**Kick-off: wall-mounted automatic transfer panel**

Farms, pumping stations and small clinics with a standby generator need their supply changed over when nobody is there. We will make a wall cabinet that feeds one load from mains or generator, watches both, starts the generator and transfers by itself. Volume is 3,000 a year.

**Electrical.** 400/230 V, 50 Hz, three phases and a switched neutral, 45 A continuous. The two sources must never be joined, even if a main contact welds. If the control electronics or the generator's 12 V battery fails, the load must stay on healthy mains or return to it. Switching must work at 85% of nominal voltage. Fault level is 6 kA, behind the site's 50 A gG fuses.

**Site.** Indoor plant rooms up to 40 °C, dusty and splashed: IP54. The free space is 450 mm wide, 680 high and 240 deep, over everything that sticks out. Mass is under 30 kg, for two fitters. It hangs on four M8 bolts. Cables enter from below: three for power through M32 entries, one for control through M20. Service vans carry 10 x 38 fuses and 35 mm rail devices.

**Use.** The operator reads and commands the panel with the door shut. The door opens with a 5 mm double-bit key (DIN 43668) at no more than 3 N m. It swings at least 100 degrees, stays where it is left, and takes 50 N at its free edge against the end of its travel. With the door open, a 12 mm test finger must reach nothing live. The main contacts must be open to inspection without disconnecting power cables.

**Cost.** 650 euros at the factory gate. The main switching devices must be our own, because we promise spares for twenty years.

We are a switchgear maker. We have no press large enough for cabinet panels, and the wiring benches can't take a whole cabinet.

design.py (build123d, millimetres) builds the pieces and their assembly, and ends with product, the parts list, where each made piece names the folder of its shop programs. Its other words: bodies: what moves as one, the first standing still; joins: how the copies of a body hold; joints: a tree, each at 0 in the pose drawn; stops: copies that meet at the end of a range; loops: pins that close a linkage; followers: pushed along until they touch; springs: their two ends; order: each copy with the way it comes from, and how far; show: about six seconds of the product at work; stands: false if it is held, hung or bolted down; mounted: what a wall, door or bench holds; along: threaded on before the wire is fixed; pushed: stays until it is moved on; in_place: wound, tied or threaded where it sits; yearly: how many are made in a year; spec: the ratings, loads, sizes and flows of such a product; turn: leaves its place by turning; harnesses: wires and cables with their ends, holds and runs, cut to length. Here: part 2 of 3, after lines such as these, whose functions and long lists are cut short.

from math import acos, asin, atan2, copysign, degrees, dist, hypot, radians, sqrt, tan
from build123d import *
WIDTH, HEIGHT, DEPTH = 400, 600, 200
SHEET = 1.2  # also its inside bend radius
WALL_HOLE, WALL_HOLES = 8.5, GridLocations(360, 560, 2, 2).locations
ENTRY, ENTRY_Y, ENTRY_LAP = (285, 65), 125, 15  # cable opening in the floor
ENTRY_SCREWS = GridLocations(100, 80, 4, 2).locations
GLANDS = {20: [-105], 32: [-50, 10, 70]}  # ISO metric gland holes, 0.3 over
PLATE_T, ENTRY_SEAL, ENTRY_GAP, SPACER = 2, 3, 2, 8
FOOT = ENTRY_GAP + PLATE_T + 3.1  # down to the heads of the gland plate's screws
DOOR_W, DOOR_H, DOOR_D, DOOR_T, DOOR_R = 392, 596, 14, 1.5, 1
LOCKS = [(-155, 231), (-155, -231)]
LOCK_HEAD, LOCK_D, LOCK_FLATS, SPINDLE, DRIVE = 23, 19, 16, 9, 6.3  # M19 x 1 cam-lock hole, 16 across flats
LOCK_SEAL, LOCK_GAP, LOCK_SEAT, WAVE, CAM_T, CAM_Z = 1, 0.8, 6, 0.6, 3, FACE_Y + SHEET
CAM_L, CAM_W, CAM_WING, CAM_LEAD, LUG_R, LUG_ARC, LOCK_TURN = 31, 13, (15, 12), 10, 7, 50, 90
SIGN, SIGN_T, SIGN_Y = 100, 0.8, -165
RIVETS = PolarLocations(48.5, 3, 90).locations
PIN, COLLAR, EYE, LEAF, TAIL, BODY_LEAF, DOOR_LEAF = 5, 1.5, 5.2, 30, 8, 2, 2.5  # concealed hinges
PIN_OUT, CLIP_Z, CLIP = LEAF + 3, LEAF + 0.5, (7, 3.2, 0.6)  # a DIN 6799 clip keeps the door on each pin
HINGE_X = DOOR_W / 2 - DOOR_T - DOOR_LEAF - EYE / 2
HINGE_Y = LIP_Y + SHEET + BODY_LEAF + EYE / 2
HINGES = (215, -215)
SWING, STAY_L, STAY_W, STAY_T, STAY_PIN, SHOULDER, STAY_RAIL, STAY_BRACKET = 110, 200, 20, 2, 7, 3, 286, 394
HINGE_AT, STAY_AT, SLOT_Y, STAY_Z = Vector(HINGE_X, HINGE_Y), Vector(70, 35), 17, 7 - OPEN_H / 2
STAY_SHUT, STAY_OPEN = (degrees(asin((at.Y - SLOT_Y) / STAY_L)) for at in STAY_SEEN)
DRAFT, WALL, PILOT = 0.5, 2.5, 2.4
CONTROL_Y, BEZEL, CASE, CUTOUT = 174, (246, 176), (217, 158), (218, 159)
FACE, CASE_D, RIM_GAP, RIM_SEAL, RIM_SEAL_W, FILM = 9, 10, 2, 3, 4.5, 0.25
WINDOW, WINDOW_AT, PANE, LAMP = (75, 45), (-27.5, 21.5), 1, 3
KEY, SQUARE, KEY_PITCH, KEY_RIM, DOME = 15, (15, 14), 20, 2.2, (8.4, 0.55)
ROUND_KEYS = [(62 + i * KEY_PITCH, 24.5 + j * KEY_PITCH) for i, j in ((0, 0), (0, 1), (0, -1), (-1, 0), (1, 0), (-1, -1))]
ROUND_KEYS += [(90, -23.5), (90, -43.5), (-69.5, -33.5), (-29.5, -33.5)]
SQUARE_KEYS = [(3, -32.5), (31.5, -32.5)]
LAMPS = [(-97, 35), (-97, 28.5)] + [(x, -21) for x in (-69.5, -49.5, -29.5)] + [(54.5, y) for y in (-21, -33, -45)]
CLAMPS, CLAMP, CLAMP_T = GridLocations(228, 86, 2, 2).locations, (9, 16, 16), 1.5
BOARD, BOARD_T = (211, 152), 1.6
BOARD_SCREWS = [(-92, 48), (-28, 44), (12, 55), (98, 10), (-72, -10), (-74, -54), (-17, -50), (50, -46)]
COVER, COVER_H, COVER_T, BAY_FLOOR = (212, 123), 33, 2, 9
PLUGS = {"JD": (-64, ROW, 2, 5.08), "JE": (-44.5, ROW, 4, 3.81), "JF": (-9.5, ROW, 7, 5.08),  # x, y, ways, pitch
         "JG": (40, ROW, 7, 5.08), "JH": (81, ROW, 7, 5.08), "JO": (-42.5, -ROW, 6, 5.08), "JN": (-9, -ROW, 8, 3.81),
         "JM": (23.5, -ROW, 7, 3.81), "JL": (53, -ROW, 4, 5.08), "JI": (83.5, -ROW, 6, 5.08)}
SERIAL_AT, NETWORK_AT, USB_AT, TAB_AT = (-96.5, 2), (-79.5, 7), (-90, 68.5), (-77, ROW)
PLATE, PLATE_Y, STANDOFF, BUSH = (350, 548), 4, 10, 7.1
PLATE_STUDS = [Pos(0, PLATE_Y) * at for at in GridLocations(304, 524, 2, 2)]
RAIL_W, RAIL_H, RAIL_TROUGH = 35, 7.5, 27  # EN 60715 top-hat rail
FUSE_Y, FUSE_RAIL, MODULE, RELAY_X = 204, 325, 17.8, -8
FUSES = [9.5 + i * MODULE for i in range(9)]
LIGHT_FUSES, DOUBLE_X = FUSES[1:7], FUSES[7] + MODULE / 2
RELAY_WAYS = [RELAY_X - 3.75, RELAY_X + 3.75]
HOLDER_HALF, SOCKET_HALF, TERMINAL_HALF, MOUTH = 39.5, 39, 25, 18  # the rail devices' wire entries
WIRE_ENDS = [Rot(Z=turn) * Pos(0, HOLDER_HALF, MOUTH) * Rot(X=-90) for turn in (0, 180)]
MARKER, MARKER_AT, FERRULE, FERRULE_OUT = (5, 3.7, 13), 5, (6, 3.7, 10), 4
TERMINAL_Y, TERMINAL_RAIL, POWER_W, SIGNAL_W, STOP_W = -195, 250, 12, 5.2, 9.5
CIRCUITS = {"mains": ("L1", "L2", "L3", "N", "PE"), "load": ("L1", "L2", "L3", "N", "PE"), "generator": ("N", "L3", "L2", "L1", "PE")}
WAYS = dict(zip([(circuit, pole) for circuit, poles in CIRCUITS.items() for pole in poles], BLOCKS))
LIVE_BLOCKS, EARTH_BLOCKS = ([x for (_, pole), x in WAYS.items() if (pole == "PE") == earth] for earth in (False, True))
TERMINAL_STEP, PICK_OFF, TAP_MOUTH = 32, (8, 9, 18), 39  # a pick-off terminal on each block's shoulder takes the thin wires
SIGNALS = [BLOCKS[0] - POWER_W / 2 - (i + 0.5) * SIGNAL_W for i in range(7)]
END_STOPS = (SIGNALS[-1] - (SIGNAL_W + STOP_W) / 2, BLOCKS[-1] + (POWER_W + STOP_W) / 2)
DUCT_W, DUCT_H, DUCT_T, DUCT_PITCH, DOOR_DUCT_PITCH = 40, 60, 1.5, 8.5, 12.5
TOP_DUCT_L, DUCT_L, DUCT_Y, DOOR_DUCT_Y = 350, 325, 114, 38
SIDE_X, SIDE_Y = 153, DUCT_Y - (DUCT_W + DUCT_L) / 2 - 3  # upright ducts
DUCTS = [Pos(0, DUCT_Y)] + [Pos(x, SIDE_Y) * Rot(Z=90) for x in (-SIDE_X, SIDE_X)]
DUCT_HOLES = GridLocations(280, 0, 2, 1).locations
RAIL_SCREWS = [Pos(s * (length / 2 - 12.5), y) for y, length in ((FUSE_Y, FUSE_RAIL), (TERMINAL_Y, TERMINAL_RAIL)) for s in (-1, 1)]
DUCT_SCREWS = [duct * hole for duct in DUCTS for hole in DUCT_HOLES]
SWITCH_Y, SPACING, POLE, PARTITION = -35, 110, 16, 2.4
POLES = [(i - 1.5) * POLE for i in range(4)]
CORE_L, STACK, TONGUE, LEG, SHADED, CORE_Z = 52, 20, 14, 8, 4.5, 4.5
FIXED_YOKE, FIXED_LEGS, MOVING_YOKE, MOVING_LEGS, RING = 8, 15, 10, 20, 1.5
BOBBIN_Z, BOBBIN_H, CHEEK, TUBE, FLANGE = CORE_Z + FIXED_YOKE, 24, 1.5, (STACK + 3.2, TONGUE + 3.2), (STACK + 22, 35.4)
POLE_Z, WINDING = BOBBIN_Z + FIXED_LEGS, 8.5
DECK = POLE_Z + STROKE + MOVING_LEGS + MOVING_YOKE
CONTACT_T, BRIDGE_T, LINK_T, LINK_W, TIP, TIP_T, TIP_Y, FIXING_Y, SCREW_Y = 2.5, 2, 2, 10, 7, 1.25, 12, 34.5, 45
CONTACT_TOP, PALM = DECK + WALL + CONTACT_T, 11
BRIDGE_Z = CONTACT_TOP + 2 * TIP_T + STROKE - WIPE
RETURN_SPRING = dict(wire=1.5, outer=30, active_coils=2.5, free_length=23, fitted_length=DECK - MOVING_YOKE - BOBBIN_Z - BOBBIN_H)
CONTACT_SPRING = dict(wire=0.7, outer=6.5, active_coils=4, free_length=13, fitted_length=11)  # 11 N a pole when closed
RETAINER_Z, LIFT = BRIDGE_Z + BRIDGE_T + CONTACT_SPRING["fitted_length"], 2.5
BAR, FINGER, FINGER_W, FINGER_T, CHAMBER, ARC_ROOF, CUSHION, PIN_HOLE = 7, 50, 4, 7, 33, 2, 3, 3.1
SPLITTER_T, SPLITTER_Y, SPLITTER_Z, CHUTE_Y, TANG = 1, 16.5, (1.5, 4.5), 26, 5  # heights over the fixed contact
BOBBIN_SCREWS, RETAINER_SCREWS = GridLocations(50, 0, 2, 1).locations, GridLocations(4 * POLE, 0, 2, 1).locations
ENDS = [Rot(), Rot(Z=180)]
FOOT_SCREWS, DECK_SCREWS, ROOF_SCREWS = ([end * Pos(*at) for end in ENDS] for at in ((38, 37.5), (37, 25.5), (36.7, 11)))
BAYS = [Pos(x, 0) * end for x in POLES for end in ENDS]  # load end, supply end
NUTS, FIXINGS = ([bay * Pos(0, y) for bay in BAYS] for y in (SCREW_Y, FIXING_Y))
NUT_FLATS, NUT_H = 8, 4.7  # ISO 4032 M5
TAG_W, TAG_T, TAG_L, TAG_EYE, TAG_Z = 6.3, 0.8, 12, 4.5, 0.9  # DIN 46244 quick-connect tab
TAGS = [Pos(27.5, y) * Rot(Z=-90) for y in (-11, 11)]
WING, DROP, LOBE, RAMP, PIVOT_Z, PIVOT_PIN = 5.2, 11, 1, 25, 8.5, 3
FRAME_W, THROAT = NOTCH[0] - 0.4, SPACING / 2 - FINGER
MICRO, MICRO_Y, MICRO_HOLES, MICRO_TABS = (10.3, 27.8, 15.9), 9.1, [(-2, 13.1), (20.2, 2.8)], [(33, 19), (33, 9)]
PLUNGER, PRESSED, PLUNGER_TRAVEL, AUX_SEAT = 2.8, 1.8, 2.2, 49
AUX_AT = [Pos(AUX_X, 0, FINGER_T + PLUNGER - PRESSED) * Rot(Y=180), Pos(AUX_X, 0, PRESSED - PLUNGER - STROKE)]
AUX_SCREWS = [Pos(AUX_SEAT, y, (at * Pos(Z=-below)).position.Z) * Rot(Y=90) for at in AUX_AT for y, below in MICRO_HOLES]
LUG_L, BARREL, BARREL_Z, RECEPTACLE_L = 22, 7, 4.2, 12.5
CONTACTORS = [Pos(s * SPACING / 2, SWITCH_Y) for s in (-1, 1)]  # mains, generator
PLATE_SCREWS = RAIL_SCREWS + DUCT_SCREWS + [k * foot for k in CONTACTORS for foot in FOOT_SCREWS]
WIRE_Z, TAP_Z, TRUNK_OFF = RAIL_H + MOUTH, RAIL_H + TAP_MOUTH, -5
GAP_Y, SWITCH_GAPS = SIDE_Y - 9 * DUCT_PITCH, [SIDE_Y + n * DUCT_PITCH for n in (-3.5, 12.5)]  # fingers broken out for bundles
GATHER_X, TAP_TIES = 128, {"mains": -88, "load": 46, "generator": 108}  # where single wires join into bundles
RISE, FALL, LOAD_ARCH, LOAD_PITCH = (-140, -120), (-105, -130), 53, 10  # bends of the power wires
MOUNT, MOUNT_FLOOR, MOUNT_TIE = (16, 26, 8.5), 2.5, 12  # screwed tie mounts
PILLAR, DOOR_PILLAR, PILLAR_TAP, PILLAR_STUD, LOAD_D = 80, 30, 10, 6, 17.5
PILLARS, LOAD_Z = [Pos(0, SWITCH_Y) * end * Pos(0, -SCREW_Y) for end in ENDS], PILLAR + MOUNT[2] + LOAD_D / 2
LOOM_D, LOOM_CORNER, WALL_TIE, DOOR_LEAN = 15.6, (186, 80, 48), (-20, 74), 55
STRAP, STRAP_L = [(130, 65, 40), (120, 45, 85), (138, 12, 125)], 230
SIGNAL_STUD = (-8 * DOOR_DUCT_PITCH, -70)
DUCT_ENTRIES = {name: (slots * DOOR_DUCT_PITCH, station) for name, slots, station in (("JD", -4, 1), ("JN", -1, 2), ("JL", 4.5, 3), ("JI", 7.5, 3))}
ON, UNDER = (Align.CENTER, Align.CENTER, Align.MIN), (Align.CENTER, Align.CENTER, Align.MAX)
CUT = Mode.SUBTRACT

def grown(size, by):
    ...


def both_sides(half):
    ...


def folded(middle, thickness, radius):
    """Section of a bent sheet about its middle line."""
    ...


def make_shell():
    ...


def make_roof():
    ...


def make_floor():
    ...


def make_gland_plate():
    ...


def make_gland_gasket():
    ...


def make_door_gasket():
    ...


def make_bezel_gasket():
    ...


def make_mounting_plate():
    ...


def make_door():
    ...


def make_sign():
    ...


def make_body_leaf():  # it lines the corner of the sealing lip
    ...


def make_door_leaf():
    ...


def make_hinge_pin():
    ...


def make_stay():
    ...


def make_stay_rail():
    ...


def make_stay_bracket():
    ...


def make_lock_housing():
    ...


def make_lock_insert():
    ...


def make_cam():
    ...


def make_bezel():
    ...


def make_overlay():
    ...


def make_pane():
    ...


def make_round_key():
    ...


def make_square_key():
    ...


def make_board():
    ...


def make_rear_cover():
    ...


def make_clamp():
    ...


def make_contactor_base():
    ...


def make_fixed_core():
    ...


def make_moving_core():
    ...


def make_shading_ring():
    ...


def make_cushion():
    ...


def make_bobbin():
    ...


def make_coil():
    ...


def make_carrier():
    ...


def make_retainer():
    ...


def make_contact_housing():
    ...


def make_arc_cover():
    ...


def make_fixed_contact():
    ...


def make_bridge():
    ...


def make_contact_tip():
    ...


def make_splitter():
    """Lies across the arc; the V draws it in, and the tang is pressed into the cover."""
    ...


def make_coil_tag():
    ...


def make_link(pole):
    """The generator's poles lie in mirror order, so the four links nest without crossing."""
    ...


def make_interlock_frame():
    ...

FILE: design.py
def make_rocker():
    """A pawl hung between the carriers' fingers. The first to move swings it under the other, slides past and holds it there."""
    toe = Vector(WING, -DROP) + Vector(0, LOBE).rotate(Axis.Z, -RAMP)
    neck = toe + Vector(-4, 0).rotate(Axis.Z, -RAMP)
    heel = Vector(WING, -DROP) + Vector(0, -LOBE).rotate(Axis.Z, RAMP)
    sole = heel + Vector(-4, 0).rotate(Axis.Z, RAMP)
    with BuildPart() as rocker:
        with BuildSketch():
            Polygon(*both_sides([(p.X, p.Y) for p in (sole, heel, toe, neck)] + [(neck.X, 0)]), align=None)
            with Locations(both_sides([(WING, -DROP)])):
                Circle(LOBE)
        extrude(amount=FINGER_W / 2, both=True)
        with BuildSketch():
            Circle(3.5)
        extrude(amount=4, both=True, taper=1)
        Hole(PIVOT_PIN / 2 + 0.1)
    return rocker.part


def make_tube(outside, bore, length):
    with BuildPart() as tube:
        Cylinder(outside / 2, length, align=ON)
        Hole(bore / 2)
    return tube.part


def make_spring(spring):
    return make_tube(spring["outer"], spring["outer"] - 2 * spring["wire"], spring["fitted_length"])


# ---------------------------------------------------------------- bought parts

def make_screw(d, length, head, height):
    with BuildPart() as screw:
        Cylinder(head / 2, height, align=ON)
        fillet(screw.edges().sort_by(Axis.Z)[-1], height / 2)
        Cylinder(d / 2, length, align=UNDER)
        with Locations((0, 0, height)), PolarLocations(0, 2, 0, 180):
            Box(d, d / 5, height / 2, align=UNDER, mode=CUT)
    return screw.part


def make_nut(d, flats, height):
    with BuildPart() as nut:
        with BuildSketch():
            RegularPolygon(flats / 2, 6, major_radius=False)
            Circle(d / 2, mode=CUT)
        extrude(amount=height)
    return nut.part


def make_turned(*profile):
    with BuildPart() as turned:
        with BuildSketch(Plane.XZ):
            Polygon(*profile, align=None)
        revolve()
    return turned.part


def make_stud(d, length, collar, height):
    return make_turned((0, 0), (collar / 2, 0), (collar / 2, height), (d / 2, height), (d / 2, length), (0, length))


def make_grommet(hole, sheet):
    r = hole / 2
    return make_turned((0, -2), (r + 2, -2), (r + 3, 0), (r, 0), (r, sheet), (r + 0.6, sheet), (r - 0.5, sheet + 3),
                       (r - 1.5, sheet + 3), (r - 1.5, -0.8), (0, -0.8))


def make_rivet(d, grip):
    head, height = 1.75 * d / 2, 0.6 * d
    return make_turned((0, -grip - height), (head, -grip), (d / 2, -grip), (d / 2, 0), (head, 0), (0, height))


def make_shoulder_screw():  # DIN 923 M5
    return make_turned((0, -7), (2.5, -7), (2.5, 0), (STAY_PIN / 2, 0), (STAY_PIN / 2, SHOULDER), (5.5, SHOULDER), (5.5, SHOULDER + 2.7), (0, SHOULDER + 2.7))


def make_hinge_clip():
    with BuildPart() as clip:
        add(make_tube(*CLIP))
        with Locations((CLIP[0] / 2, 0)):
            Box(CLIP[0], 0.85 * CLIP[1], CLIP[2], align=ON, mode=CUT)
    return clip.part


def make_blind_nut():
    return make_turned((0, 6.2), (2, 6.2), (2, -0.9), (2.7, -0.9), (2.7, 0), (4, 0), (4, 2), (2.6, 2), (2.6, 11.2), (0, 11.2))


def make_dome():
    with BuildPart() as dome:
        with BuildSketch(Plane.XZ):
            with BuildLine():
                top = TangentArc((0, DOME[1]), (DOME[0] / 2, 0.1), tangent=(1, 0))
                under = TangentArc((0, DOME[1] - 0.1), (DOME[0] / 2, 0), tangent=(1, 0))
                Line(top @ 0, under @ 0)
                Line(top @ 1, under @ 1)
            make_face()
        revolve()
    return dome.part


def make_light_pipe():
    r = LAMP / 2
    return make_turned((0, FILM), (r, FILM), (r, 0), (r + 1, 0), (r + 1, -PANE), (r, -PANE), (r, 2 - FACE), (0, 2 - FACE))


def make_display():
    with BuildPart() as display:
        Box(*grown(WINDOW, 4), FACE - WALL - 0.5, align=ON)
    return display.part


def plug_height(pitch):
    return 22 if pitch > 4 else 18


def make_plug(ways, pitch):
    height = plug_height(pitch)
    with BuildPart() as plug:
        Box(ways * pitch + 1.4, 1.7 * pitch, height - 10, align=ON)
        with Locations((0, 1, height)):
            Box(ways * pitch, 2.6 * pitch, 10, align=UNDER)
        with GridLocations(pitch, 0, ways, 1):
            with Locations((0, 0, height)):  # wire entries
                Box(0.65 * pitch, 0.75 * pitch, 6, align=UNDER, mode=CUT)
            with Locations(Pos(0, 1 + 1.3 * pitch, height - 4) * Rot(X=90)):  # clamp screws
                Hole(0.35 * pitch, 2)
        with Locations((0, 1 + 0.7 * pitch, height)), GridLocations(pitch, 0, ways - 1, 1):  # grooves between the ways
            Box(0.4, 0.8 * pitch, 0.4, align=UNDER, mode=CUT)
        with Locations((0, 1 + 1.2 * pitch, height)):  # grip
            Box(ways * pitch, 0.2 * pitch, 0.6, align=ON)
    return plug.part


def make_socket(size, mouth, tongue=None):
    with BuildPart() as socket:
        Box(*size, align=ON)
        with BuildSketch(Plane.XY.offset(size[2])):
            Polygon(*both_sides(mouth), align=None)
            if tongue:
                Rectangle(*tongue, mode=CUT)
        extrude(amount=-9, mode=CUT)
    return socket.part


def make_serial_socket():  # D-sub, shell size E
    with BuildPart() as socket:
        Box(30.8, 12.5, BAY_FLOOR - 1, align=ON)
        with BuildSketch(Plane.XY.offset(BAY_FLOOR - 1)) as shell:
            Trapezoid(18.4, 9, 80)
            fillet(shell.vertices(), 2.5)
            offset(amount=-0.5, mode=CUT)
            for y, count in ((-1.42, 5), (1.42, 4)):
                with Locations((0, y)), GridLocations(2.77, 0, count, 1):
                    Circle(0.5)
            with GridLocations(25, 0, 2, 1):
                RegularPolygon(2.7, 6)
                Circle(1.4, mode=CUT)
        extrude(amount=6)
    return socket.part


def make_earth_tab():
    with BuildPart() as tab:
        Box(6.3, 2.5, 3, align=ON)
        Box(6.3, 0.8, 12, align=ON)
    return tab.part


def make_rail(length):
    web = RAIL_TROUGH / 2 - 0.5
    with BuildPart() as rail:
        with BuildSketch(Plane.YZ):
            add(folded(both_sides([(RAIL_W / 2, RAIL_H - 0.5), (web, RAIL_H - 0.5), (web, 0.5)]), 1, 0.8))
        extrude(amount=length / 2, both=True)
        with BuildSketch(), GridLocations(25, 0, length // 25, 1):
            SlotOverall(15, 5.3)
        extrude(amount=1, mode=CUT)
    return rail.part


def break_fingers(pitch, gaps):
    """Opens a duct's wall for bundles; gaps are (middle, side, width in fingers)."""
    for x, side, fingers in gaps:
        with Locations((x, side * DUCT_W / 2, 8)):
            Box(fingers * pitch, 4 * DUCT_T, DUCT_H, align=ON, mode=CUT)


def make_duct(length, pitch, *gaps):
    with BuildPart() as duct:
        Box(length, DUCT_W, DUCT_H, align=ON)
        with Locations((0, 0, DUCT_H)):  # bead for the lid
            Box(length, DUCT_W + 1.2, 2, align=UNDER)
        with Locations((0, 0, DUCT_T)):
            Box(length, DUCT_W - 2 * DUCT_T, DUCT_H, align=ON, mode=CUT)
        with Locations((0, 0, 8)), GridLocations(pitch, 0, 2 * int(length / 2 / pitch) - 1, 1):
            Box(4, 2 * DUCT_W, DUCT_H, align=ON, mode=CUT)
        break_fingers(pitch, gaps)
        with Locations(DUCT_HOLES):
            Hole(4.5 / 2)
    return duct.part


def make_top_duct():
    return make_duct(TOP_DUCT_L, DUCT_PITCH, (-SIDE_X, -1, 2), (SIDE_X, -1, 2))


def make_side_duct(k):
    return make_duct(DUCT_L, DUCT_PITCH, (GAP_Y - SIDE_Y, 2 * k - 1, 2), (SWITCH_GAPS[k] - SIDE_Y, 2 * k - 1, 1))


def make_door_duct():
    gaps = [(DUCT_ENTRIES[name][0], 1, 1) for name in ("JL", "JI")] + [(-DUCT_L / 2, -1, 4)]
    with BuildPart() as duct:
        add(make_duct(DUCT_L, DOOR_DUCT_PITCH))
        with Locations((0, 0, 44)), GridLocations(DOOR_DUCT_PITCH, DUCT_W - DUCT_T, int(DUCT_L / DOOR_DUCT_PITCH) - 2, 2):
            Box(DOOR_DUCT_PITCH - 2, DUCT_T, 3, align=ON)  # a neck in each slot keeps the wires in
        break_fingers(DOOR_DUCT_PITCH, gaps)
    return duct.part


def make_duct_lid(length):
    y = DUCT_W / 2
    with BuildPart() as lid:
        with BuildSketch(Plane.YZ):
            Polygon((0, 0), (y + 0.6, 0), (y + 0.6, -2), (y, -2), (y + 0.8, -4.5), (y + 1.8, -4.5), (y + 1.8, 0.5), (y + 0.8, DUCT_T), (0, DUCT_T), align=None)
            mirror(about=Plane.YZ)
        extrude(amount=length / 2, both=True)
    return lid.part


def make_rail_device(width, steps, screws=(), screw=0, entry=0):
    """A stepped body on an EN 60715 foot; steps are (half length, height) from the rail's front face."""
    y = RAIL_W / 2 + 0.15
    with BuildPart() as device:
        with BuildSketch(Plane.YZ):
            with Locations((0, -4)):
                for half, height in steps:
                    Rectangle(2 * half, height + 4, align=ON[1:])
            Polygon(*both_sides([(y + 0.5, -4), (y - 1.3, -1.7), (y - 1.3, -1.2), (y, -1.2), (y, 0)]), align=None, mode=CUT)
        extrude(amount=width / 2, both=True)
        with BuildSketch(Plane.XY.offset(steps[0][1] - 6)), Locations(list(screws)):
            Circle(screw / 2)
        extrude(amount=steps[-1][1], mode=CUT)
        with Locations([(*at, steps[0][1] - 6) for at in screws]):
            add(make_screw(screw / 2, 1, screw - 0.6, 2.4))
        if entry:
            with Locations([Pos(x, copysign(steps[0][0], y), MOUTH) * Rot(X=90) for x, y in screws]):
                Hole(entry / 2, 6)
    return device.part


def make_fuse_holder():  # for IEC 60269 links of 10 x 38
    with BuildPart() as holder:
        add(make_rail_device(MODULE - 0.2, [(HOLDER_HALF, 44), (22.5, 60)], [(0, -31), (0, 31)], 7, 6))
        with Locations((0, 1, 25)):
            Box(14.4, 36.4, 40, align=ON, mode=CUT)
    return holder.part


def make_fuse_drawer(scooped):
    with BuildPart() as drawer:
        with Locations((0, 1, 25)):
            Box(14, 36, 35, align=ON)
        with Locations((0, 14.5, 60)):
            Box(MODULE - 0.4, 16, 8 if scooped else 3, align=ON)
        if scooped:
            with Locations(Pos(0, -12, 64) * Rot(Y=90)):
                Hole(8)
            with Locations((0, -1, 60)), GridLocations(5, 0, 2, 1):
                Hole(1.4, 4)
    return drawer.part


def make_double_holder():
    with BuildPart() as holder:
        with GridLocations(MODULE, 0, 2, 1):
            add(make_fuse_holder())
        Box(1, 70, 40, align=ON)
    return holder.part


def make_double_drawer():  # the charger's line and neutral open together
    with BuildPart() as drawer:
        with GridLocations(MODULE, 0, 2, 1):
            add(make_fuse_drawer(True))
        with Locations(Pos(0, 18, 64) * Rot(Y=90)):
            Cylinder(2, MODULE)
    return drawer.part


def make_relay_socket():
    with BuildPart() as socket:
        add(make_rail_device(15.6, [(SOCKET_HALF, 24)], both_sides([(3.75, -34), (3.75, 34)]), 5, 4))
        for y, height in ((26, 36), (16, 48)):  # stepped contact terminals
            with Locations((0, y, height)):
                Box(15.6, 10, height - 24, align=UNDER)
                with GridLocations(7.5, 0, 2, 1):
                    Hole(2.5, 3)
                    add(Pos(Z=-3) * make_screw(2.5, 1, 4.4, 2.4))
        with BuildSketch(Plane.YZ):  # retaining lever
            Polygon((8.5, 24), (10.5, 24), (10.5, 52), (3, 56), (3, 68), (-8, 68), (-8, 50), (8.5, 50), align=None)
        extrude(amount=7.5, both=True)
        with Locations((0, 0, 68)):  # its grip is hollow between two cheeks
            Box(12, 12, 5, align=UNDER, mode=CUT)
    return socket.part


def make_can(*size):
    with BuildPart() as can:
        Box(*size, align=ON)
        fillet(can.edges().group_by(Axis.Z)[-1], 1)
    return can.part


def make_terminal(width):
    return make_rail_device(width, [(TERMINAL_HALF, TERMINAL_STEP), (TERMINAL_HALF - PICK_OFF[1], 42)], [(0, -9), (0, 9)], 0.65 * width, 0.65 * width)


def make_power_terminal():
    y, top = TERMINAL_HALF - PICK_OFF[1] / 2, TERMINAL_STEP + PICK_OFF[2]
    with BuildPart() as terminal:
        add(make_terminal(POWER_W))
        with Locations((0, y, top)):
            Box(*PICK_OFF, align=UNDER)
            Hole(2.5, 3)
            add(Pos(Z=-3) * make_screw(2.5, 1, 4.4, 2.4))
        with Locations((0, TERMINAL_HALF, TAP_MOUTH)):
            Box(6, 12, 7, mode=CUT)
    return terminal.part


def make_lug(hole, bore=4.5, barrel=BARREL):
    with BuildPart() as lug:
        with BuildSketch():
            Circle(hole / 2 + 2.5)
            Rectangle(6, 12, align=ON[1:])
            Circle(hole / 2, mode=CUT)
        extrude(amount=LINK_T)
        with Locations(Pos(0, LUG_L, BARREL_Z) * Rot(X=90)):
            Cylinder(barrel / 2, 11, align=ON)
            Hole(bore / 2, 8)
    return lug.part


def make_tie_mount():
    """Seat for a bundle along y; the tie passes through a tunnel beside the sunk screw."""
    width, length, height = MOUNT
    with BuildPart() as mount:
        with BuildSketch(Pos(0, (length - width) / 2)):
            RectangleRounded(width, length, 2)
        extrude(amount=height)
        with Locations((0, MOUNT_TIE, height - 2)):
            Box(width, 5.2, 2, align=UNDER, mode=CUT)
        with Locations((0, 0, height)):
            CounterBoreHole(4.5 / 2, 6, height - MOUNT_FLOOR)
    return mount.part


def make_pillar(length, stud=0):
    """A hexagon spacer, tapped M4; its foot has a stud, or is tapped too."""
    with BuildPart() as pillar:
        with BuildSketch():
            RegularPolygon(8 / 2, 6, major_radius=False)
        extrude(amount=length)
        with Locations((0, 0, length)):
            Hole(4 / 2, PILLAR_TAP)
        if stud:
            Cylinder(4 / 2, stud, align=UNDER)
        else:
            Hole(4 / 2, PILLAR_TAP)
    return pillar.part


def make_auxiliary_switch():
    with BuildPart() as switch:
        with Locations((0, MICRO_Y)):
            Box(*MICRO, align=UNDER)
        with Locations([(0, y - 10, -below) for y, below in MICRO_TABS]):
            Box(TAG_W, 20, TAG_T)
        with Locations((0, MICRO_TABS[0][0] - 20)):
            Box(TAG_W, TAG_T, MICRO_TABS[0][1] + TAG_T / 2, align=UNDER)
        with Locations([Pos(0, y, -below) * Rot(Y=90) for y, below in MICRO_HOLES]):
            Hole(3.1 / 2)
        with Locations((0, 0, -4 - PLUNGER_TRAVEL)):
            add(make_stud(3.2, 4 + PLUNGER_TRAVEL, 5.2, 2 + PLUNGER_TRAVEL), mode=CUT)
    return switch.part


def make_receptacle():  # origin at the end of its tab
    with BuildPart() as receptacle:
        with BuildSketch(Plane.XZ.offset(7.5)):
            RectangleRounded(8.8, 5, 1.5)
        extrude(amount=-7.5 - RECEPTACLE_L)
        with BuildSketch(Plane.XZ):
            Rectangle(TAG_W, TAG_T - 0.06)
        extrude(amount=7.5, mode=CUT)
        with BuildSketch(Plane.XZ):
            SlotOverall(6.4, 3.4)  # takes one wire or two
        extrude(amount=-RECEPTACLE_L, mode=CUT)
    return receptacle.part


# ---------------------------------------------------------------- places

MIDDLE = Pos(0, 0, FOOT + HEIGHT / 2)
DOOR = MIDDLE * Rot(X=90)
DOOR_BACK = DOOR * Rot(Y=180) * Pos(Z=DOOR_T)
CONTROL = DOOR * Pos(0, CONTROL_Y)
PCB = CONTROL * Rot(Y=180) * Pos(Z=BOARD_T)
BACK = DOOR * Pos(Z=-DEPTH)
PANEL = BACK * Pos(Z=SHEET + STANDOFF + PLATE_T)
GLAND_PLATE = Pos(0, ENTRY_Y, FOOT - ENTRY_GAP - PLATE_T)
DOOR_DUCT = DOOR_BACK * Pos(0, DOOR_DUCT_Y)
FUSE_ROW, TERMINAL_ROW = PANEL * Pos(0, FUSE_Y, RAIL_H), PANEL * Pos(0, TERMINAL_Y, RAIL_H)
LOCKS_AT = [DOOR * Pos(*at) for at in LOCKS]
HINGES_AT = [MIDDLE * Pos(HINGE_X, HINGE_Y, z) for z in HINGES]
STAY = MIDDLE * Pos(Z=STAY_Z)
STAY_LINK = STAY * Pos(STAY_AT) * Rot(Z=STAY_SHUT)
STAY_ENDS = [STAY_LINK * Pos(Z=(STAY_T - SHOULDER) / 2), STAY_LINK * Pos(-STAY_L, 0, STAY_T)]
# one stud for each lug: cabinet, both ends of the door's strap, controller
EARTHS = [Pos(160, 55, FOOT + SHEET), Pos(80, 65, FOOT + SHEET) * Rot(Z=-90), DOOR_BACK * Pos(-140, -130) * Rot(Z=180), DOOR_DUCT * Pos(*SIGNAL_STUD)]
EARTH_LUGS = [at * Pos(Z=1) for at in EARTHS]
WALL_MOUNT = PANEL * Pos(WIDTH / 2 - SHEET, *WALL_TIE) * Rot(Y=-90)
DOOR_POST = DOOR_DUCT * DUCT_HOLES[0] * Pos(Z=DUCT_T)
MOUNTS = [PANEL * at * Pos(Z=PILLAR) for at in PILLARS] + [WALL_MOUNT, DOOR_POST * Pos(Z=DOOR_PILLAR) * Rot(Z=90 + DOOR_LEAN)]
SWITCH = PANEL * Pos(0, SWITCH_Y)
PIVOT = SWITCH * Pos(Z=DECK + PIVOT_Z) * Rot(X=90)
UNITS = [PANEL * k for k in CONTACTORS]
TURNED = [UNITS[0] * Rot(Z=180), UNITS[1]]  # coil tags and auxiliary switches face outward
AUXES, SUNK = [k * Pos(Z=DECK) * at for k in TURNED for at in AUX_AT], (PRESSED, 0) * 2
TABS = [k * tag * Pos(0, TAG_L, BOBBIN_Z + TAG_Z + TAG_T / 2) for k in TURNED for tag in TAGS]
TABS += [at * Pos(0, y, -below) for at in AUXES for y, below in MICRO_TABS] + [PCB * Pos(*TAB_AT, 12) * Rot(X=90)]
BRIDGES = [k * Pos(x, 0, BRIDGE_Z) for k in UNITS for x in POLES]
BREAKS = [k * bay * Pos(Z=CONTACT_TOP) for k in UNITS for bay in BAYS]
LUGS = [at * Pos(0, SCREW_Y) for at in BREAKS[1::2]] + [at * Pos(0, SCREW_Y, LINK_T) for at in BREAKS[8::2]]
TERMINAL_SCREWS = [at * Pos(Z=LINK_T) for at in LUGS] + [at * Pos(0, SCREW_Y, LINK_T) for at in BREAKS[:8:2]]
UNIT_SCREWS = [at * Pos(Z=z) for places, z in ((BOBBIN_SCREWS, BOBBIN_Z + CHEEK), (DECK_SCREWS, DECK + WALL), (TAGS, BOBBIN_Z + TAG_Z + TAG_T),
                                               (RETAINER_SCREWS, RETAINER_Z + WALL), (ROOF_SCREWS, DECK + CHAMBER + ARC_ROOF)) for at in places]


def copies(piece, frames, places=(Pos(),), z=0):
    """The piece at each of the places in each of the frames, raised by z."""
    frames = frames if isinstance(frames, list) else [frames]
    return [frame * (at if isinstance(at, Location) else Pos(*at)) * Pos(Z=z) * piece for frame in frames for at in places]


def row(xs):
    return [Pos(x, 0) for x in xs]


def plugs(*names):
    places = [Pos(*PLUGS[name][:2]) * ENDS[PLUGS[name][1] < 0] for name in names]
    return copies(make_plug(*PLUGS[names[0]][2:]), PCB, places)


if __name__ == "__main__":
    m4x8, tapping, tip = make_screw(4, 8, 8, 3.1), make_screw(2.9, 9.5, 5.5, 2.4), make_contact_tip()
    assembly = Compound(children=[
        MIDDLE * make_shell(),  # Shell-1
        MIDDLE * make_roof(),  # Roof-1
        MIDDLE * Rot(Y=180) * make_floor(),  # Floor-1
        *copies(make_body_leaf(), HINGES_AT, z=-LEAF - COLLAR),  # Body leaf
        *copies(make_hinge_pin(), HINGES_AT, z=-LEAF - COLLAR),  # Hinge pin
        *copies(make_hinge_clip(), HINGES_AT, [Rot(Z=-90)], CLIP_Z),  # Hinge clip
        *copies(make_stud(8, 24, 14, STANDOFF), BACK, PLATE_STUDS, SHEET),  # Plate stud
        *copies(make_grommet(WALL_HOLE, SHEET), BACK, WALL_HOLES),  # Wall cap
        *copies(make_blind_nut(), Pos(0, ENTRY_Y, FOOT), ENTRY_SCREWS, SHEET),  # Clinch nut
        GLAND_PLATE * Pos(Z=PLATE_T) * make_gland_gasket(),  # Gland gasket-1
        *copies(make_tube(SPACER, 4.3, ENTRY_GAP), GLAND_PLATE, ENTRY_SCREWS, PLATE_T),  # Gland spacer
        GLAND_PLATE * make_gland_plate(),  # Gland plate-1
        *copies(make_screw(4, 10, 8, 3.1), GLAND_PLATE * Rot(X=180), ENTRY_SCREWS),  # Gland screw
        *copies(make_grommet(32.3, PLATE_T), GLAND_PLATE, row(GLANDS[32])),  # Power gland
        *copies(make_grommet(20.3, PLATE_T), GLAND_PLATE, row(GLANDS[20])),  # Control gland
        *copies(make_stud(6, 16, 9, 1), EARTHS),  # Earth stud
        EARTH_LUGS[0] * make_lug(6.4),  # Earth lug-1
        *copies(make_lug(6.4, 3.5, 6), EARTH_LUGS[1:3]),  # Strap lug
        EARTH_LUGS[3] * make_lug(6.4, 1.8, 5.5),  # Signal lug-1
        *copies(make_tube(12, 6.4, 1.6), EARTHS, z=1 + LINK_T),  # Earth washer
        *copies(make_nut(6, 10, 5.2), EARTHS, z=2.6 + LINK_T),  # Earth nut
        *copies(make_pillar(PILLAR, PILLAR_STUD), PANEL, PILLARS),  # Plate pillar
        DOOR_POST * make_pillar(DOOR_PILLAR),  # Door pillar-1
        WALL_MOUNT * make_stud(4, 8, 4.4, 0.8),  # Mount stud-1
        *copies(make_tie_mount(), MOUNTS),  # Tie mount
        *copies(m4x8, MOUNTS[:2] + MOUNTS[3:], z=MOUNT_FLOOR),  # Mount screw

        DOOR * make_door(),  # Door-1
        *copies(make_door_leaf(), HINGES_AT, [Rot(Z=90)]),  # Door leaf
        STAY * Pos(Z=STAY_T + (STAY_T + SHOULDER) / 2) * make_stay_rail(),  # Stay rail-1
        STAY * make_stay_bracket(),  # Stay bracket-1
        STAY_LINK * make_stay(),  # Stay-1
        *copies(make_shoulder_screw(), STAY_ENDS),  # Stay screw
        STAY_ENDS[1] * Pos(Z=STAY_T) * make_tube(12, STAY_PIN + 0.2, SHOULDER - STAY_T),  # Stay washer-1
        *copies(make_nut(5, 9, 4), STAY_ENDS, [Rot(X=180)], STAY_T),  # Stay nut
        DOOR_BACK * make_door_gasket(),  # Door gasket-1
        DOOR * Pos(0, SIGN_Y) * make_sign(),  # Sign-1
        *copies(make_rivet(2, SIGN_T + DOOR_T), DOOR * Pos(0, SIGN_Y), RIVETS, SIGN_T),  # Rivet
        *copies(make_lock_housing(), LOCKS_AT),  # Lock housing

        *copies(make_tube(LOCK_HEAD, LOCK_D, LOCK_SEAL), LOCKS_AT),  # Lock seal
        *copies(make_nut(LOCK_D, 24, 4), LOCKS_AT, z=-DOOR_T - 4),  # Lock nut
        *copies(Torus(SPINDLE / 2 + 0.75, 0.75), LOCKS_AT, z=-LOCK_SEAT - 1),  # O-ring
        *copies(make_lock_insert(), LOCKS_AT, z=-LOCK_SEAT),  # Lock insert
        *copies(make_tube(13, SPINDLE + 0.2, WAVE), LOCKS_AT, z=-CAM_Z),  # Wave washer
        *copies(make_cam(), LOCKS_AT, z=-CAM_Z),  # Cam
        *copies(make_screw(4, 8, 10, 3.5), LOCKS_AT, [Rot(X=180)], CAM_Z + CAM_T),  # Cam screw
        *copies(make_stud(4, 10, 4.4, 0.8), DOOR_DUCT, DUCT_HOLES),  # Duct stud
        DOOR_DUCT * make_door_duct(),  # Door duct-1
        *copies(make_nut(4, 7, 3.2), DOOR_DUCT, DUCT_HOLES[1:], DUCT_T),  # Duct nut
        WALL_MOUNT * Pos(Z=MOUNT_FLOOR) * make_nut(4, 7, 3.2),  # Duct nut-2

        CONTROL * make_bezel(),  # Bezel-1
        CONTROL * make_bezel_gasket(),  # Bezel gasket-1
        CONTROL * Pos(Z=FACE) * make_overlay(),  # Overlay-1
        CONTROL * Pos(*WINDOW_AT, FACE - PANE) * make_pane(),  # Pane-1
        *copies(make_light_pipe(), CONTROL, LAMPS, FACE),  # Light pipe
        *copies(make_round_key(), CONTROL, ROUND_KEYS),  # Round key
        *copies(make_square_key(), CONTROL, SQUARE_KEYS),  # Square key
        *copies(make_dome(), CONTROL, ROUND_KEYS + SQUARE_KEYS),  # Dome
        CONTROL * Pos(*WINDOW_AT) * make_display(),  # Display-1
        PCB * Pos(Z=-BOARD_T) * make_board(),  # Board-1
        *copies(make_screw(2.9, 8, 5.5, 2.4), PCB, BOARD_SCREWS),  # Board screw
        *plugs("JD"),  # Supply plug
        *plugs("JE"),  # Output plug
        *plugs("JF", "JG", "JH"),  # Measuring plug
        *plugs("JO", "JI"),  # Six-way plug
        *plugs("JN"),  # Input plug
        *plugs("JM"),  # Analogue plug
        *plugs("JL"),  # Start plug
        PCB * Pos(*SERIAL_AT) * Rot(Z=90) * make_serial_socket(),  # Serial socket-1
        PCB * Pos(*NETWORK_AT) * make_socket((16.5, 21, 16.5), [(2, -9.5), (2, -7), (5.9, -7), (5.9, 0)]),  # Network socket-1
        PCB * Pos(*USB_AT) * make_socket((14, 13, 16), [(4.2, -3.9), (4.2, 2.4), (2.7, 3.9)], (5.6, 3.2)),  # USB socket-1
        PCB * Pos(*TAB_AT) * make_earth_tab(),  # Earth tab-1
        PCB * make_rear_cover(),  # Rear cover-1
        *copies(make_clamp(), DOOR_BACK * Pos(0, CONTROL_Y), CLAMPS),  # Clamp
        *copies(make_screw(3.5, 19, 6.6, 2.9), DOOR_BACK * Pos(0, CONTROL_Y), CLAMPS, CLAMP[2]),  # Clamp screw

        PANEL * make_mounting_plate(),  # Mounting plate-1
        *copies(make_tube(BUSH, 4, 6), PANEL, [at * Rot(X=180) for at in PLATE_SCREWS + PILLARS]),  # Plate bush
        *copies(make_tube(16, 8.4, 1.6), PANEL, PLATE_STUDS),  # Plate washer
        *copies(make_nut(8, 13, 6.8), PANEL, PLATE_STUDS, 1.6),  # Plate nut
        PANEL * Pos(0, FUSE_Y) * make_rail(FUSE_RAIL),  # Fuse rail-1
        PANEL * Pos(0, TERMINAL_Y) * make_rail(TERMINAL_RAIL),  # Terminal rail-1
        PANEL * DUCTS[0] * make_top_duct(),  # Top duct-1
        PANEL * DUCTS[0] * Pos(Z=DUCT_H) * make_duct_lid(TOP_DUCT_L),  # Top lid-1
        PANEL * DUCTS[1] * make_side_duct(0),  # Side duct-1
        PANEL * DUCTS[2] * make_side_duct(1),  # Hinge duct-1
        *copies(make_duct_lid(DUCT_L), [PANEL * at for at in DUCTS[1:]] + [DOOR_DUCT], z=DUCT_H),  # Duct lid
        *copies(m4x8, PANEL, RAIL_SCREWS, 1),  # Plate screw
        *copies(m4x8, PANEL, DUCT_SCREWS, DUCT_T),  # Plate screw
        *copies(m4x8, UNITS, FOOT_SCREWS, WALL),  # Plate screw
        *copies(make_fuse_holder(), FUSE_ROW, row(LIGHT_FUSES + FUSES[:1])),  # Fuse holder
        *copies(make_fuse_drawer(False), FUSE_ROW, row(LIGHT_FUSES)),  # Light drawer
        FUSE_ROW * Pos(FUSES[0], 0) * make_fuse_drawer(True),  # Dark drawer-1
        FUSE_ROW * Pos(DOUBLE_X, 0) * make_double_holder(),  # Double holder-1
        FUSE_ROW * Pos(DOUBLE_X, 0) * make_double_drawer(),  # Double drawer-1
        FUSE_ROW * Pos(RELAY_X, 0) * make_relay_socket(),  # Relay socket-1
        FUSE_ROW * Pos(RELAY_X, -6, 24) * make_can(12.4, 28, 26),  # Start relay-1
        FUSE_ROW * Pos(RELAY_X, -25.5, 24) * make_can(15, 9, 28),  # Suppressor-1
        *copies(make_power_terminal(), TERMINAL_ROW, row(LIVE_BLOCKS)),  # Power terminal
        *copies(make_terminal(POWER_W), TERMINAL_ROW, row(EARTH_BLOCKS)),  # Earth terminal
        *copies(make_terminal(SIGNAL_W), TERMINAL_ROW, row(SIGNALS)),  # Control terminal
        *copies(make_rail_device(STOP_W, [(22, 30)], [(0, 0)], 5), TERMINAL_ROW, row(END_STOPS)),  # End stop

        *copies(make_contactor_base(), TURNED),  # Contactor base
        *copies(make_cushion(), UNITS, z=WALL),  # Cushion
        *copies(make_fixed_core(), UNITS, z=CORE_Z),  # Fixed core
        *copies(make_shading_ring(), UNITS, [end * Pos(0, (CORE_L - SHADED) / 2) for end in ENDS], POLE_Z - RING - 1),  # Shading ring
        *copies(make_bobbin(), TURNED, z=BOBBIN_Z),  # Bobbin
        *copies(make_coil(), UNITS, z=BOBBIN_Z + CHEEK),  # Coil
        *copies(make_spring(RETURN_SPRING), UNITS, z=BOBBIN_Z + BOBBIN_H),  # Return spring
        *copies(make_moving_core(), UNITS, [Pos(Z=DECK) * Rot(Y=180)]),  # Moving core
        *copies(make_tube(3, 1.8, STACK + 6), UNITS, [Pos(Z=DECK - MOVING_YOKE / 2) * Rot(Y=90)], -STACK / 2 - 3),  # Core pin
        *copies(make_carrier(), TURNED, z=DECK),  # Carrier
        *copies(make_contact_housing(), TURNED, z=DECK),  # Contact housing
        *copies(make_nut(5, NUT_FLATS, NUT_H), UNITS, NUTS, DECK + WALL - NUT_H),  # Terminal nut
        *copies(make_fixed_contact(), BREAKS, z=-CONTACT_T),  # Fixed contact
        *copies(tip, BREAKS, [(0, TIP_Y)]),  # Contact tip
        *copies(make_bridge(), BRIDGES),  # Bridge
        *copies(tip, BRIDGES, [end * Pos(0, TIP_Y) * Rot(X=180) for end in ENDS]),  # Contact tip
        *copies(make_spring(CONTACT_SPRING), BRIDGES, z=BRIDGE_T),  # Contact spring
        *copies(make_retainer(), UNITS, z=RETAINER_Z),  # Retainer
        *copies(make_splitter(), BREAKS[::2] + BREAKS[1::2], [Pos(Z=z) for z in SPLITTER_Z]),  # Splitter
        *copies(make_arc_cover(), TURNED, z=DECK + CHAMBER),  # Arc cover
        *copies(make_coil_tag(), TURNED, TAGS, BOBBIN_Z + TAG_Z),  # Coil tag
        *copies(tapping, TURNED, UNIT_SCREWS),  # Contactor screw
        *copies(tapping, UNITS, FIXINGS, CONTACT_TOP),  # Contactor screw
        SWITCH * Pos(Z=DECK) * make_interlock_frame(),  # Interlock frame-1
        PIVOT * make_rocker(),  # Rocker-1
        PIVOT * Pos(Z=-FRAME_W / 2) * make_tube(PIVOT_PIN, 1.8, FRAME_W),  # Rocker pin-1
        *copies(make_auxiliary_switch(), AUXES),  # Auxiliary switch
        *copies(make_stud(3, 4 + PLUNGER, 5, 2), [at * Pos(Z=-sunk) for at, sunk in zip(AUXES, SUNK)], z=-4),  # Auxiliary plunger
        *copies(make_screw(2.9, 16, 5.5, 2.4), [k * Pos(Z=DECK) for k in TURNED], AUX_SCREWS, MICRO[0]),  # Switch screw
        *copies(make_receptacle(), TABS),  # Receptacle
        SWITCH * Pos(Z=CONTACT_TOP) * make_link(0),  # Link N-1
        SWITCH * Pos(Z=CONTACT_TOP) * make_link(1),  # Link L3-1
        SWITCH * Pos(Z=CONTACT_TOP) * make_link(2),  # Link L2-1
        SWITCH * Pos(Z=CONTACT_TOP) * make_link(3),  # Link L1-1
        *copies(make_lug(5.3), LUGS[:8]),  # Power lug
        *copies(make_lug(5.3, 5.5, 7.5), LUGS[8:]),  # Load lug
        *copies(make_screw(5, 12, 10, 4.7), TERMINAL_SCREWS),  # Terminal screw
        *copies(make_tube(*MARKER), [FUSE_ROW * at for at in row(FUSES + RELAY_WAYS)], WIRE_ENDS, MARKER_AT),  # Wire marker
        *copies(make_tube(*FERRULE), [FUSE_ROW * at for at in row(FUSES[7:])], WIRE_ENDS, FERRULE_OUT - FERRULE[2]),  # Ferrule
    ])


# ---------------------------------------------------------------- product

FRONT, BEHIND, LEFT, RIGHT, ABOVE, BELOW = [0, -1, 0], [0, 1, 0], [-1, 0, 0], [1, 0, 0], [0, 0, 1], [0, 0, -1]
SOURCES, UNLOCKED = ("mains", "generator"), {"lock 1": LOCK_TURN, "lock 2": LOCK_TURN}


def point(frame, x=0, y=0, z=0):
    return [round(v, 2) for v in (frame * Pos(x, y, z)).position]


def some(piece, count, lot=0, after=0):
    """Names of count copies: the first lot, or a later one."""
    return [f"{piece}-{after + lot * count + i + 1}" for i in range(count)]


def made(material, finish, *names):
    return {name: {"folder": name.lower().replace(" ", "_"), "material": material, "finish": finish} for name in names}


def bought(name, finish, material, grams, **more):
    return {"bought": name, "finish": finish, "material": material, "grams": grams, **more}


def thread(d, pitch, start, end, male=True):
    return [{"male": male, "d": d, "pitch": pitch, "from": [0, 0, start], "to": [0, 0, end]}]


def put(names, way=None, travel=30):
    step = {"put": [names] if isinstance(names, str) else names}
    return {**step, "from": way, "travel": travel} if way else step


def group(name, *steps):
    return {"group": name, "steps": list(steps)}


def joint(name, kind, on, at, axis, span, **more):
    return {"name": name, "type": kind, "on": on, "moves": name, "at": at, "axis": axis, "range": span, **more}


def stop(name, at, *between):
    return {"joint": name, "at": at, "between": list(between)}


def contactor_steps(k):
    n, name, outward = k + 1, SOURCES[k], (LEFT, RIGHT)[k]
    screws = [put(some("Contactor screw", 2, 5 * k + i), FRONT, 90) for i in range(5)]
    fixed, bridges = some("Fixed contact", 8, k), some("Bridge", 4, k)
    return [
        *[group(f"tipped {c}", put(c), put(t, FRONT)) for c, t in zip(fixed, some("Contact tip", 8, k))],
        *[group(f"tipped {b}", put(b), put(some("Contact tip", 2, 4 * k + i, 16), BEHIND)) for i, b in enumerate(bridges)],
        group(f"{name} core", put(f"Fixed core-{n}"), put(some("Shading ring", 2, k), FRONT)),
        group(f"{name} coil", put(f"Bobbin-{n}"), {"put": [f"Coil-{n}"], "in_place": "wound"}, put(some("Coil tag", 2, k), FRONT), screws[2]),
        group(f"{name} chutes", put(f"Arc cover-{n}"), put(some("Splitter", 8, k), BELOW, 10), put(some("Splitter", 8, k + 2), ABOVE, 10)),
        group(f"{name} armature", put(f"Carrier-{n}"), put(f"Moving core-{n}", BEHIND), put(f"Core pin-{n}", LEFT, 70)),
        group(f"{name} contactor", put(f"Contactor base-{n}"),
              *[put(p, FRONT, 70) for p in (f"Cushion-{n}", f"@{name} core", f"@{name} coil")], screws[0],
              *[put(p, FRONT, 40) for p in (f"Return spring-{n}", f"@{name} armature", f"Contact housing-{n}")], screws[1],
              put(some("Terminal nut", 8, k), FRONT, 40), put([f"@tipped {c}" for c in fixed], FRONT, 40),
              put(some("Contactor screw", 8, k, 20), FRONT, 40), put([f"@tipped {b}" for b in bridges], FRONT),
              put(some("Contact spring", 4, k), FRONT), put(f"Retainer-{n}", FRONT), screws[3],
              put(some("Auxiliary switch", 2, k) + some("Auxiliary plunger", 2, k), outward), put(some("Switch screw", 4, k), outward),
              put(f"@{name} chutes", FRONT, 40), screws[4])]


# Wiring. X1: control terminals, X2: power terminals, K1 and K2: contactors, K3: start relay, F1 to F9: fuses, all counted from the left.
# Every wire is fine-stranded and insulated for the mains, because 12 V and 400 V share ducts and ties.
INPUT_WIRE, CONTROL_WIRE, TAP_WIRE, STRAP_WIRE = (f"{size} mm2 flex" for size in (1, 1.5, 2.5, 6))
SUPPLY_WIRE, LOAD_WIRE = (f"{size} mm2 flex 105 C" for size in (10, 16))  # the load's wires are thicker, as they run bundled
AMPS, COIL_A, SENSE_A, BATTERY_A, RELAY_A, INPUT_A, START_A, CHARGER_A = 45, 0.08, 0.001, 2.3, 0.06, 0.004, 2, 1
UP, DOWN, ACROSS, OUT = (0, 1, 0), (0, -1, 0), (1, 0, 0), (0, 0, 1)
TAB_OWNERS = [*some("Coil tag", 4), *sorted(some("Auxiliary switch", 4) * 2), "Earth tab-1"]
POWER_RINGS, EARTH_RINGS = some("Power lug", 8) + some("Load lug", 4), ["Earth lug-1", *some("Strap lug", 2), "Signal lug-1"]


def heading(frame, way):
    return [round(v, 3) + 0 for v in ((frame * Pos(way)).position - frame.position).normalized()]


def slot(at, middle=0):
    return middle + round((at - middle) / DUCT_PITCH) * DUCT_PITCH


def bow(start, corner, finish):
    """Points of an easy curve round a corner."""
    return [tuple(Vector(start) * (1 - t) ** 2 + Vector(corner) * 2 * t * (1 - t) + Vector(finish) * t ** 2) for t in (0, 0.25, 0.5, 0.75, 1)]


class Harness(dict):
    def __init__(self, name, after):
        super().__init__(name=name, after=after, ends={}, holds={}, runs=[], wires=[])

    def end(self, name, copy, by, frame, at, out=UP, **more):
        self["ends"][name] = {"on": copy, "by": by, "at": point(frame, *at), "out": heading(frame, out), **more}
        return name

    def terminal(self, circuit, pole, tap=False):
        x = WAYS[circuit, pole]
        copy = f"Earth terminal-{EARTH_BLOCKS.index(x) + 1}" if pole == "PE" else f"Power terminal-{LIVE_BLOCKS.index(x) + 1}"
        return self.end(f"X2 {circuit} {pole}" + " tap" * tap, copy, "ferrule", TERMINAL_ROW, (x, TERMINAL_HALF, TAP_MOUTH if tap else MOUTH))

    def lug(self, name, n):
        return self.end(name, f"Terminal screw-{n + 1}", "ring M5", LUGS[n], (0, LUG_L, BARREL_Z), drawn=POWER_RINGS[n])

    def stud(self, name, n, **more):
        return self.end(name, f"Earth stud-{n + 1}", "ring M6", EARTH_LUGS[n], (0, LUG_L, BARREL_Z), drawn=EARTH_RINGS[n], **more)

    def tab(self, name, n, **more):
        return self.end(name, TAB_OWNERS[n], "spade 6.3", TABS[n], (0, RECEPTACLE_L, 0), drawn=f"Receptacle-{n + 1}", **more)

    def hold(self, name, at, along, frame=PANEL, **more):
        self["holds"][name] = {"at": point(frame, *at), "along": heading(frame, along), **more}
        return name

    def run(self, *way, frame=PANEL, length=0, duct=None, **more):
        """From the first name to the last. With a length it hangs free; without, it is bent by hand along the points, and cut to suit."""
        via = [way[0], length, *[point(frame, *at) for at in way[1:-1]], way[-1]]
        self["runs"].append({"via": via, "dressed": not length, **more} | ({"in": duct} if duct else {}))

    def trunk(self, duct, name, frame, stations, across, z):
        """Breakouts along a duct, numbered from 1, and the runs between them."""
        names = [self.hold(f"{name} {n}", (x, across, z), ACROSS, frame) for n, x in enumerate(stations, 1)]
        for pair in zip(names, names[1:]):
            self.run(*pair, duct=duct)

    def wire(self, net, size, amps, *pins):
        """From pin to pin; two wires that meet share a twin ferrule or one crimp."""
        colour = {"N": "blue", "PE": "green-yellow"}.get(net.split()[-1], "black")
        pins = [pin if "." in pin else f"{pin}.1" for pin in pins]
        self["wires"] += [[net, a, b, f"{size} {colour}", amps] for a, b in zip(pins, pins[1:])]


def coil_tails(k):
    """The winding's own ends, sleeved and soldered to the tags' eyes"""
    tails = Harness(f"K{k + 1} coil tails", f"Coil tag-{2 * k + 1}")
    for n, tag in enumerate(TAGS, 1):
        lead = tails.end(f"winding {n}", f"Coil-{k + 1}", "lead", TURNED[k], (TUBE[0] / 2 + WINDING, tag.position.Y / 2, BOBBIN_Z + 10), ACROSS)
        eye = tails.end(f"A{n}", f"Coil tag-{2 * k + n}", "solder", TURNED[k] * tag, (0, -TAG_EYE, BOBBIN_Z + TAG_Z + TAG_T), OUT)
        tails.run(lead, eye)
        tails.wire((f"K{k + 1} coil", f"{SOURCES[k]} N")[n - 1], "AWG32", COIL_A, lead, eye)
    return tails


def supply_wires(k):
    """Each rises by itself from its terminal to its pole"""
    source, wires = SOURCES[k], Harness(f"{SOURCES[k]} supply", "Terminal screw-1")
    for n, pole in enumerate(CIRCUITS[source][:4], 4 * k):
        terminal, lug = wires.terminal(source, pole), wires.lug(f"K{k + 1} {pole}", n)
        wires.run(terminal, (WAYS[source, pole], RISE[0], WIRE_Z), (LUGS[n].position.X, RISE[1], CONTACT_TOP + BARREL_Z), lug)
        wires.wire(f"{source} {pole}", SUPPLY_WIRE, AMPS, terminal, lug)
    return wires


def load_wires():
    """Nested arches over the links, then down between the contactors, tied to two pillars"""
    wires = Harness("load", "Terminal screw-1")
    lower, upper = (wires.hold(f"pillar {n}", (0, MOUNT_TIE, LOAD_Z), UP, PANEL * at, tie=f"Tie mount-{n}") for n, at in enumerate(PILLARS, 1))
    wires.run(upper, lower, cover="ties")
    for i, pole in enumerate(CIRCUITS["generator"][:4]):
        lug, terminal = wires.lug(f"K2 load {pole}", 8 + i), wires.terminal("load", pole)
        x, top = WAYS["load", pole], LOAD_ARCH + i * LOAD_PITCH
        wires.run(lug, (LUGS[8 + i].position.X, top, CONTACT_TOP + LINK_T + BARREL_Z), (0, top, LOAD_Z), upper)
        wires.run(lower, (0, FALL[0], LOAD_Z), (x, FALL[1], WIRE_Z), terminal)
        wires.wire(f"load {pole}", LOAD_WIRE, AMPS, lug, terminal)
    return wires


def earth_wire():
    """From the rail down the duct to the body"""
    wires, x = Harness("earth", "Earth lug-1"), WAYS["generator", "PE"]
    rail, body = wires.terminal("generator", "PE"), wires.stud("body stud", 0)
    stud = (PANEL.inverse() * EARTH_LUGS[0] * Pos(Z=BARREL_Z)).position
    wires.run(rail, (x, GAP_Y, WIRE_Z), (stud.X, GAP_Y, WIRE_Z), (stud.X, -240, 45), (stud.X, stud.Y, 70), body)
    wires.wire("PE", SUPPLY_WIRE, 0, rail, body)
    return wires


def door_strap():
    """Comes with the door, and goes on the floor's stud once that hangs"""
    strap = Harness("door strap", "Strap lug-2")
    floor, door = strap.stud("floor stud", 1, after="Strap lug-1"), strap.stud("door stud", 2)
    strap.run(floor, *STRAP, door, frame=Pos(), length=STRAP_L)
    strap.wire("PE", STRAP_WIRE, 0, floor, door)
    return strap


def lay_plate(loom):
    """The trunk in the three ducts, with its branches to terminals and contactors"""
    z, y = WIRE_Z, DUCT_Y + TRUNK_OFF
    loom.trunk("Top duct-1", "top", PANEL * DUCTS[0], (-15, 20, 55, 100, 130), TRUNK_OFF, z)
    loom.trunk("Side duct-1", "left", PANEL * DUCTS[1], (-45, 0, 75), 0, z)
    loom.trunk("Hinge duct-1", "right", PANEL * DUCTS[2], (0, 75, 135), 0, z)
    loom.run("left 3", (-SIDE_X, y, z), "top 1", duct="Top duct-1")
    loom.run("right 3", (SIDE_X, y, z), "top 5", duct="Top duct-1")
    loom.run(loom.hold("X1", (-GATHER_X, GAP_Y, z), ACROSS), (-SIDE_X, GAP_Y, z), "left 1")
    for n, x in enumerate(SIGNALS):
        loom.run(loom.end(f"X1 {len(SIGNALS) - n}", f"Control terminal-{n + 1}", "ferrule", TERMINAL_ROW, (x, TERMINAL_HALF, MOUTH)), (x, GAP_Y, z), "X1")
    for circuit, x in TAP_TIES.items():
        loom.hold(f"{circuit} taps", (x, GAP_Y, TAP_Z), ACROSS)
        for pole in CIRCUITS[circuit][2 * (circuit == "load"):4]:
            loom.run(loom.terminal(circuit, pole, tap=True), (WAYS[circuit, pole], GAP_Y, TAP_Z), f"{circuit} taps")
    loom.run("load taps", "generator taps", cover="ties")
    for k, (side, duct) in enumerate(((-1, "left"), (1, "right"))):
        unit, gap, x = f"K{k + 1}", SWITCH_GAPS[k], side * SIDE_X
        loom.run(f"{SOURCES[k]} taps", (x, GAP_Y, TAP_Z), f"{duct} 1", cover="ties")
        loom.run(loom.hold(unit, (side * GATHER_X, gap, TAP_Z), ACROSS), (x, gap, TAP_Z), f"{duct} {2 + k}")
        for n, name in enumerate(("21", "22", "13", "14"), 4 + 4 * k):
            tab = (PANEL.inverse() * TABS[n]).position
            loom.run(loom.tab(f"{unit} {name}", n), (tab.X, gap, tab.Z), *[(tab.X, gap, TAP_Z)] * (tab.Z > DUCT_H), unit)
        for n in (0, 1):
            tab = (PANEL.inverse() * TABS[2 * k + n]).position
            through = [(side * reach, slot(tab.Y, SIDE_Y), tab.Z) for reach in (GATHER_X, SIDE_X - 5 * n)]
            loom.run(loom.tab(f"{unit} A{n + 1}", 2 * k + n), *through, f"{duct} {3 - k - n}")
